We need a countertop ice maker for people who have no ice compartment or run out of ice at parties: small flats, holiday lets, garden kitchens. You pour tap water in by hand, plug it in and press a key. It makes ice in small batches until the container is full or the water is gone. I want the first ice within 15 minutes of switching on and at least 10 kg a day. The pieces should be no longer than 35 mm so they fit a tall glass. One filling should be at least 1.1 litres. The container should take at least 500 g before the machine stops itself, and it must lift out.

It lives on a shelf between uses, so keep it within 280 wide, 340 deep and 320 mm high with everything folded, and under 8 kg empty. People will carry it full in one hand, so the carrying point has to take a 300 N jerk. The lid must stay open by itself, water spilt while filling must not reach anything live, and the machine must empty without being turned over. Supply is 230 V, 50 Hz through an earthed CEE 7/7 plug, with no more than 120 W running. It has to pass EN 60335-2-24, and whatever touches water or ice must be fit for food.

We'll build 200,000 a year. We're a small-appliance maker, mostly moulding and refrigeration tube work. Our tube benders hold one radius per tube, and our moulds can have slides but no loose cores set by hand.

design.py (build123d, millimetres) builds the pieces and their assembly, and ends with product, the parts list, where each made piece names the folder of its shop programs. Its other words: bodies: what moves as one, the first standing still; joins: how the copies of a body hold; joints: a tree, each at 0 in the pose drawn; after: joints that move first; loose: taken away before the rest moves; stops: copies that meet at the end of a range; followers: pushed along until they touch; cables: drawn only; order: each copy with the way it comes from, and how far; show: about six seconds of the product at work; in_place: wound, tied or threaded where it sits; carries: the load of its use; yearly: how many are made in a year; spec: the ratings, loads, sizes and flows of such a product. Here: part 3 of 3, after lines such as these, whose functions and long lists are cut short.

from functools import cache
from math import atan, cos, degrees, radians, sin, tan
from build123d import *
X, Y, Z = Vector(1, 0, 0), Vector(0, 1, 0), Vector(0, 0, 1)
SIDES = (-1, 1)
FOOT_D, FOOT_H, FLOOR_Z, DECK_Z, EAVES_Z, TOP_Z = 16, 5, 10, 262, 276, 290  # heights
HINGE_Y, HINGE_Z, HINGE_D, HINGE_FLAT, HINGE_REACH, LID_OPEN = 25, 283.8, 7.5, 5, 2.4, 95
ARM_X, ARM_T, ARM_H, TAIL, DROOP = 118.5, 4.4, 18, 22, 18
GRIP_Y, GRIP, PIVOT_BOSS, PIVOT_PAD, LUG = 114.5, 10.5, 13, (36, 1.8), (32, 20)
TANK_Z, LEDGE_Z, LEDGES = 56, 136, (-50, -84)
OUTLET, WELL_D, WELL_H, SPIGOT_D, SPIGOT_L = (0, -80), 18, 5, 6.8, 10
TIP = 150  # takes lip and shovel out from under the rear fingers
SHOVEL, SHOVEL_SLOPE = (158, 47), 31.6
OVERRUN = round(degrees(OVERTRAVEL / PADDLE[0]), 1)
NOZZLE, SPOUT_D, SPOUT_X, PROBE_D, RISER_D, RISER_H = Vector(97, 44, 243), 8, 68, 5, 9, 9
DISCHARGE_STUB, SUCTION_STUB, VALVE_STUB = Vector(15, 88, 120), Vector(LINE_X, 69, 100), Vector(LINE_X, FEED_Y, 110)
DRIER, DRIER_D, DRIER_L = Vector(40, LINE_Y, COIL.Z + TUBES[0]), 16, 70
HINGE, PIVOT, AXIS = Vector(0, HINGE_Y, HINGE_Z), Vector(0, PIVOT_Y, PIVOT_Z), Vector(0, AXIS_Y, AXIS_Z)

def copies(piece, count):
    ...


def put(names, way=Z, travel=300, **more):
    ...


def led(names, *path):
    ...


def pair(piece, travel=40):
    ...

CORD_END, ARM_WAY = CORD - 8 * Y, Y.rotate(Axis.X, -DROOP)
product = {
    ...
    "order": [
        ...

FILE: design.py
        {"group": "tray and shovel", "steps": [put("Tray-1"), put("Shovel-1", -Y.rotate(Axis.X, SHOVEL_SLOPE), 30)]},
        {"group": "inlet", "steps": [put("Nozzle-1"), put("Water probe-1", Z, 20)]},
        {"group": "panel", "steps": [
            put("Top cover-1"), put("Key board-1", -Z, 40), put(copies("Key board screw", 4), -Z, 40),
            put("Key cover-1", -Z, 40), put(copies("Key cover screw", 2), -Z, 40), put("Overlay-1", Z, 10)]},
        {"group": "controller", "steps": [put("Splash box-1"), put("Main board-1", Y, 40), put(copies("Board screw", 4), Y, 40)]},
        {"group": "casing", "steps": [
            put("Shell-1"), put("Handle-1", ARM_WAY, 150), *pair("Pivot"), put(copies("Clip", 2), Z, 40),
            put(copies("Foot", 4), -Z, 20)]},
        put("Base-1"), put("@condensing unit"),

        *[led(washer, 14 * Z, 60 * way) for washer, way in zip(copies("Washer", 4), (-Y, -X, -Y, Y))], put(copies("Compressor screw", 4)),
        put("Valve washer-1", -Z, 60), put([*copies("Condenser screw", 2), "Valve screw-1"], -Z, 60),
        *[led(nut, 50 * Z, s * 50 * Y) for nut, s in zip(copies("Condenser nut", 2), SIDES)],
        put(["Fan-1", "Fan rotor-1"], X, 50),
        led(["Fan nut-1", "Fan nut-2"], -20 * Y, 60 * X), led(["Fan nut-3", "Fan nut-4"], 20 * Y, 60 * X), put(copies("Fan screw", 4), X, 50),
        put("Pump-1"), put(copies("Pump screw", 2)), put("Cord grip-1", Y, 30), led("@controller", 20 * Z, 60 * Y), put(copies("Box screw", 2)),
        put("Suction hose-1", -X, 150), put("@tub"), put(copies("Tank screw", 4), -Z, 60),
        put("@tray and shovel"), put(["Gear motor-1", "Motor shaft-1"], X, 50), put(copies("Motor screw", 2), X, 40),
        put("Switch paddle-1", -X, 50), led("Paddle screw-1", 20 * X, 80 * Z),  # by an offset driver
        put("@inlet", X, 60), {"put": ["Fill hose-1"], "in_place": "threaded"}, {"put": copies("Hose tie", 4), "in_place": "tied"},
        put("@evaporator"), put(copies("Bracket screw", 2), Z, 30), put("Line plug-1", Z, 50),
        led(["Limit switch-1", "Switch plunger-1"], -15 * Y, -40 * X), led(["Limit switch-2", "Switch plunger-2"], -6 * Y, -40 * X),
        put(copies("Switch screw", 4), -X, 40), led("Thermistor-1", 8 * Y, -30 * X), {"put": ["Sleeve-1", "Feed sleeve-1"], "in_place": "opened"},
        put("@panel", Z, 50), put(copies("Ear screw", 2), Z, 40), led(copies("Cover screw", 2), -26 * Z, 50 * Y), put(copies("Screw cap", 2), -Y + 3 * Z, 40),
        put("@casing", -Z), put(copies("Shell screw", 4), -Z, 30), put("Drain plug-1", -Z, 30),
        put("Basket-1"), put("Ice-1"), put("Lid-1", Z, 40, turn={"at": HINGE, "axis": -X, "angle": 90}),
        put("Plug-1", Y, 50),  # comes moulded on its cord, which is wired in with the controller
    ],
    "carries": [{"on": ["Liner-1"], "newtons": 13}],  # a full tank
    "spec": {
        "volts": 230, "watts": 105, "grams": 6800, "size": [None, None, TOP_Z], "hot": {"Compressor-1": 70, "Discharge line-1": 75},
        "loads": [{"on": "Handle-1", "newtons": 300, "way": ARM_WAY, "at": PIVOT + (GRIP_Y + GRIP / 2) * ARM_WAY}],
        "work": [{"drive": "tray", "by": "motor", "out": "tray", "travel": TIP + 2 * OVERRUN, "newtons": 150, "rated": 600}],
        "flows": [
            {"of": "water", "bar": 0.1, "in": (*OUTLET, TANK_Z - WELL_H + 1), "out": (SPOUT_X + 2, NOZZLE.Y, NOZZLE.Z), "bore": 3},
            {"of": "refrigerant R600a", "bar": 10, "in": DISCHARGE_STUB, "out": DRIER, "bore": 4},
            {"of": "refrigerant R600a", "bar": 10, "in": VALVE_STUB, "out": SUCTION_STUB, "bore": 3},
        ],
    },
    "show": [
        {"light": True, "move": {"fan": 720}, "seconds": 1, "steady": True},
        {"move": {"lid": LID_OPEN}, "seconds": 1},
        {"move": {"tray": TIP}, "seconds": 1.3}, {"move": {"tray": 0}, "seconds": 1.3},
        {"move": {"basket": 120}, "seconds": 0.7}, {"move": {"basket": 0}, "seconds": 0.7},
        {"move": {"lid": 0}, "seconds": 0.7}, {"move": {"handle": 90 + DROOP}, "seconds": 0.8},
    ],
}
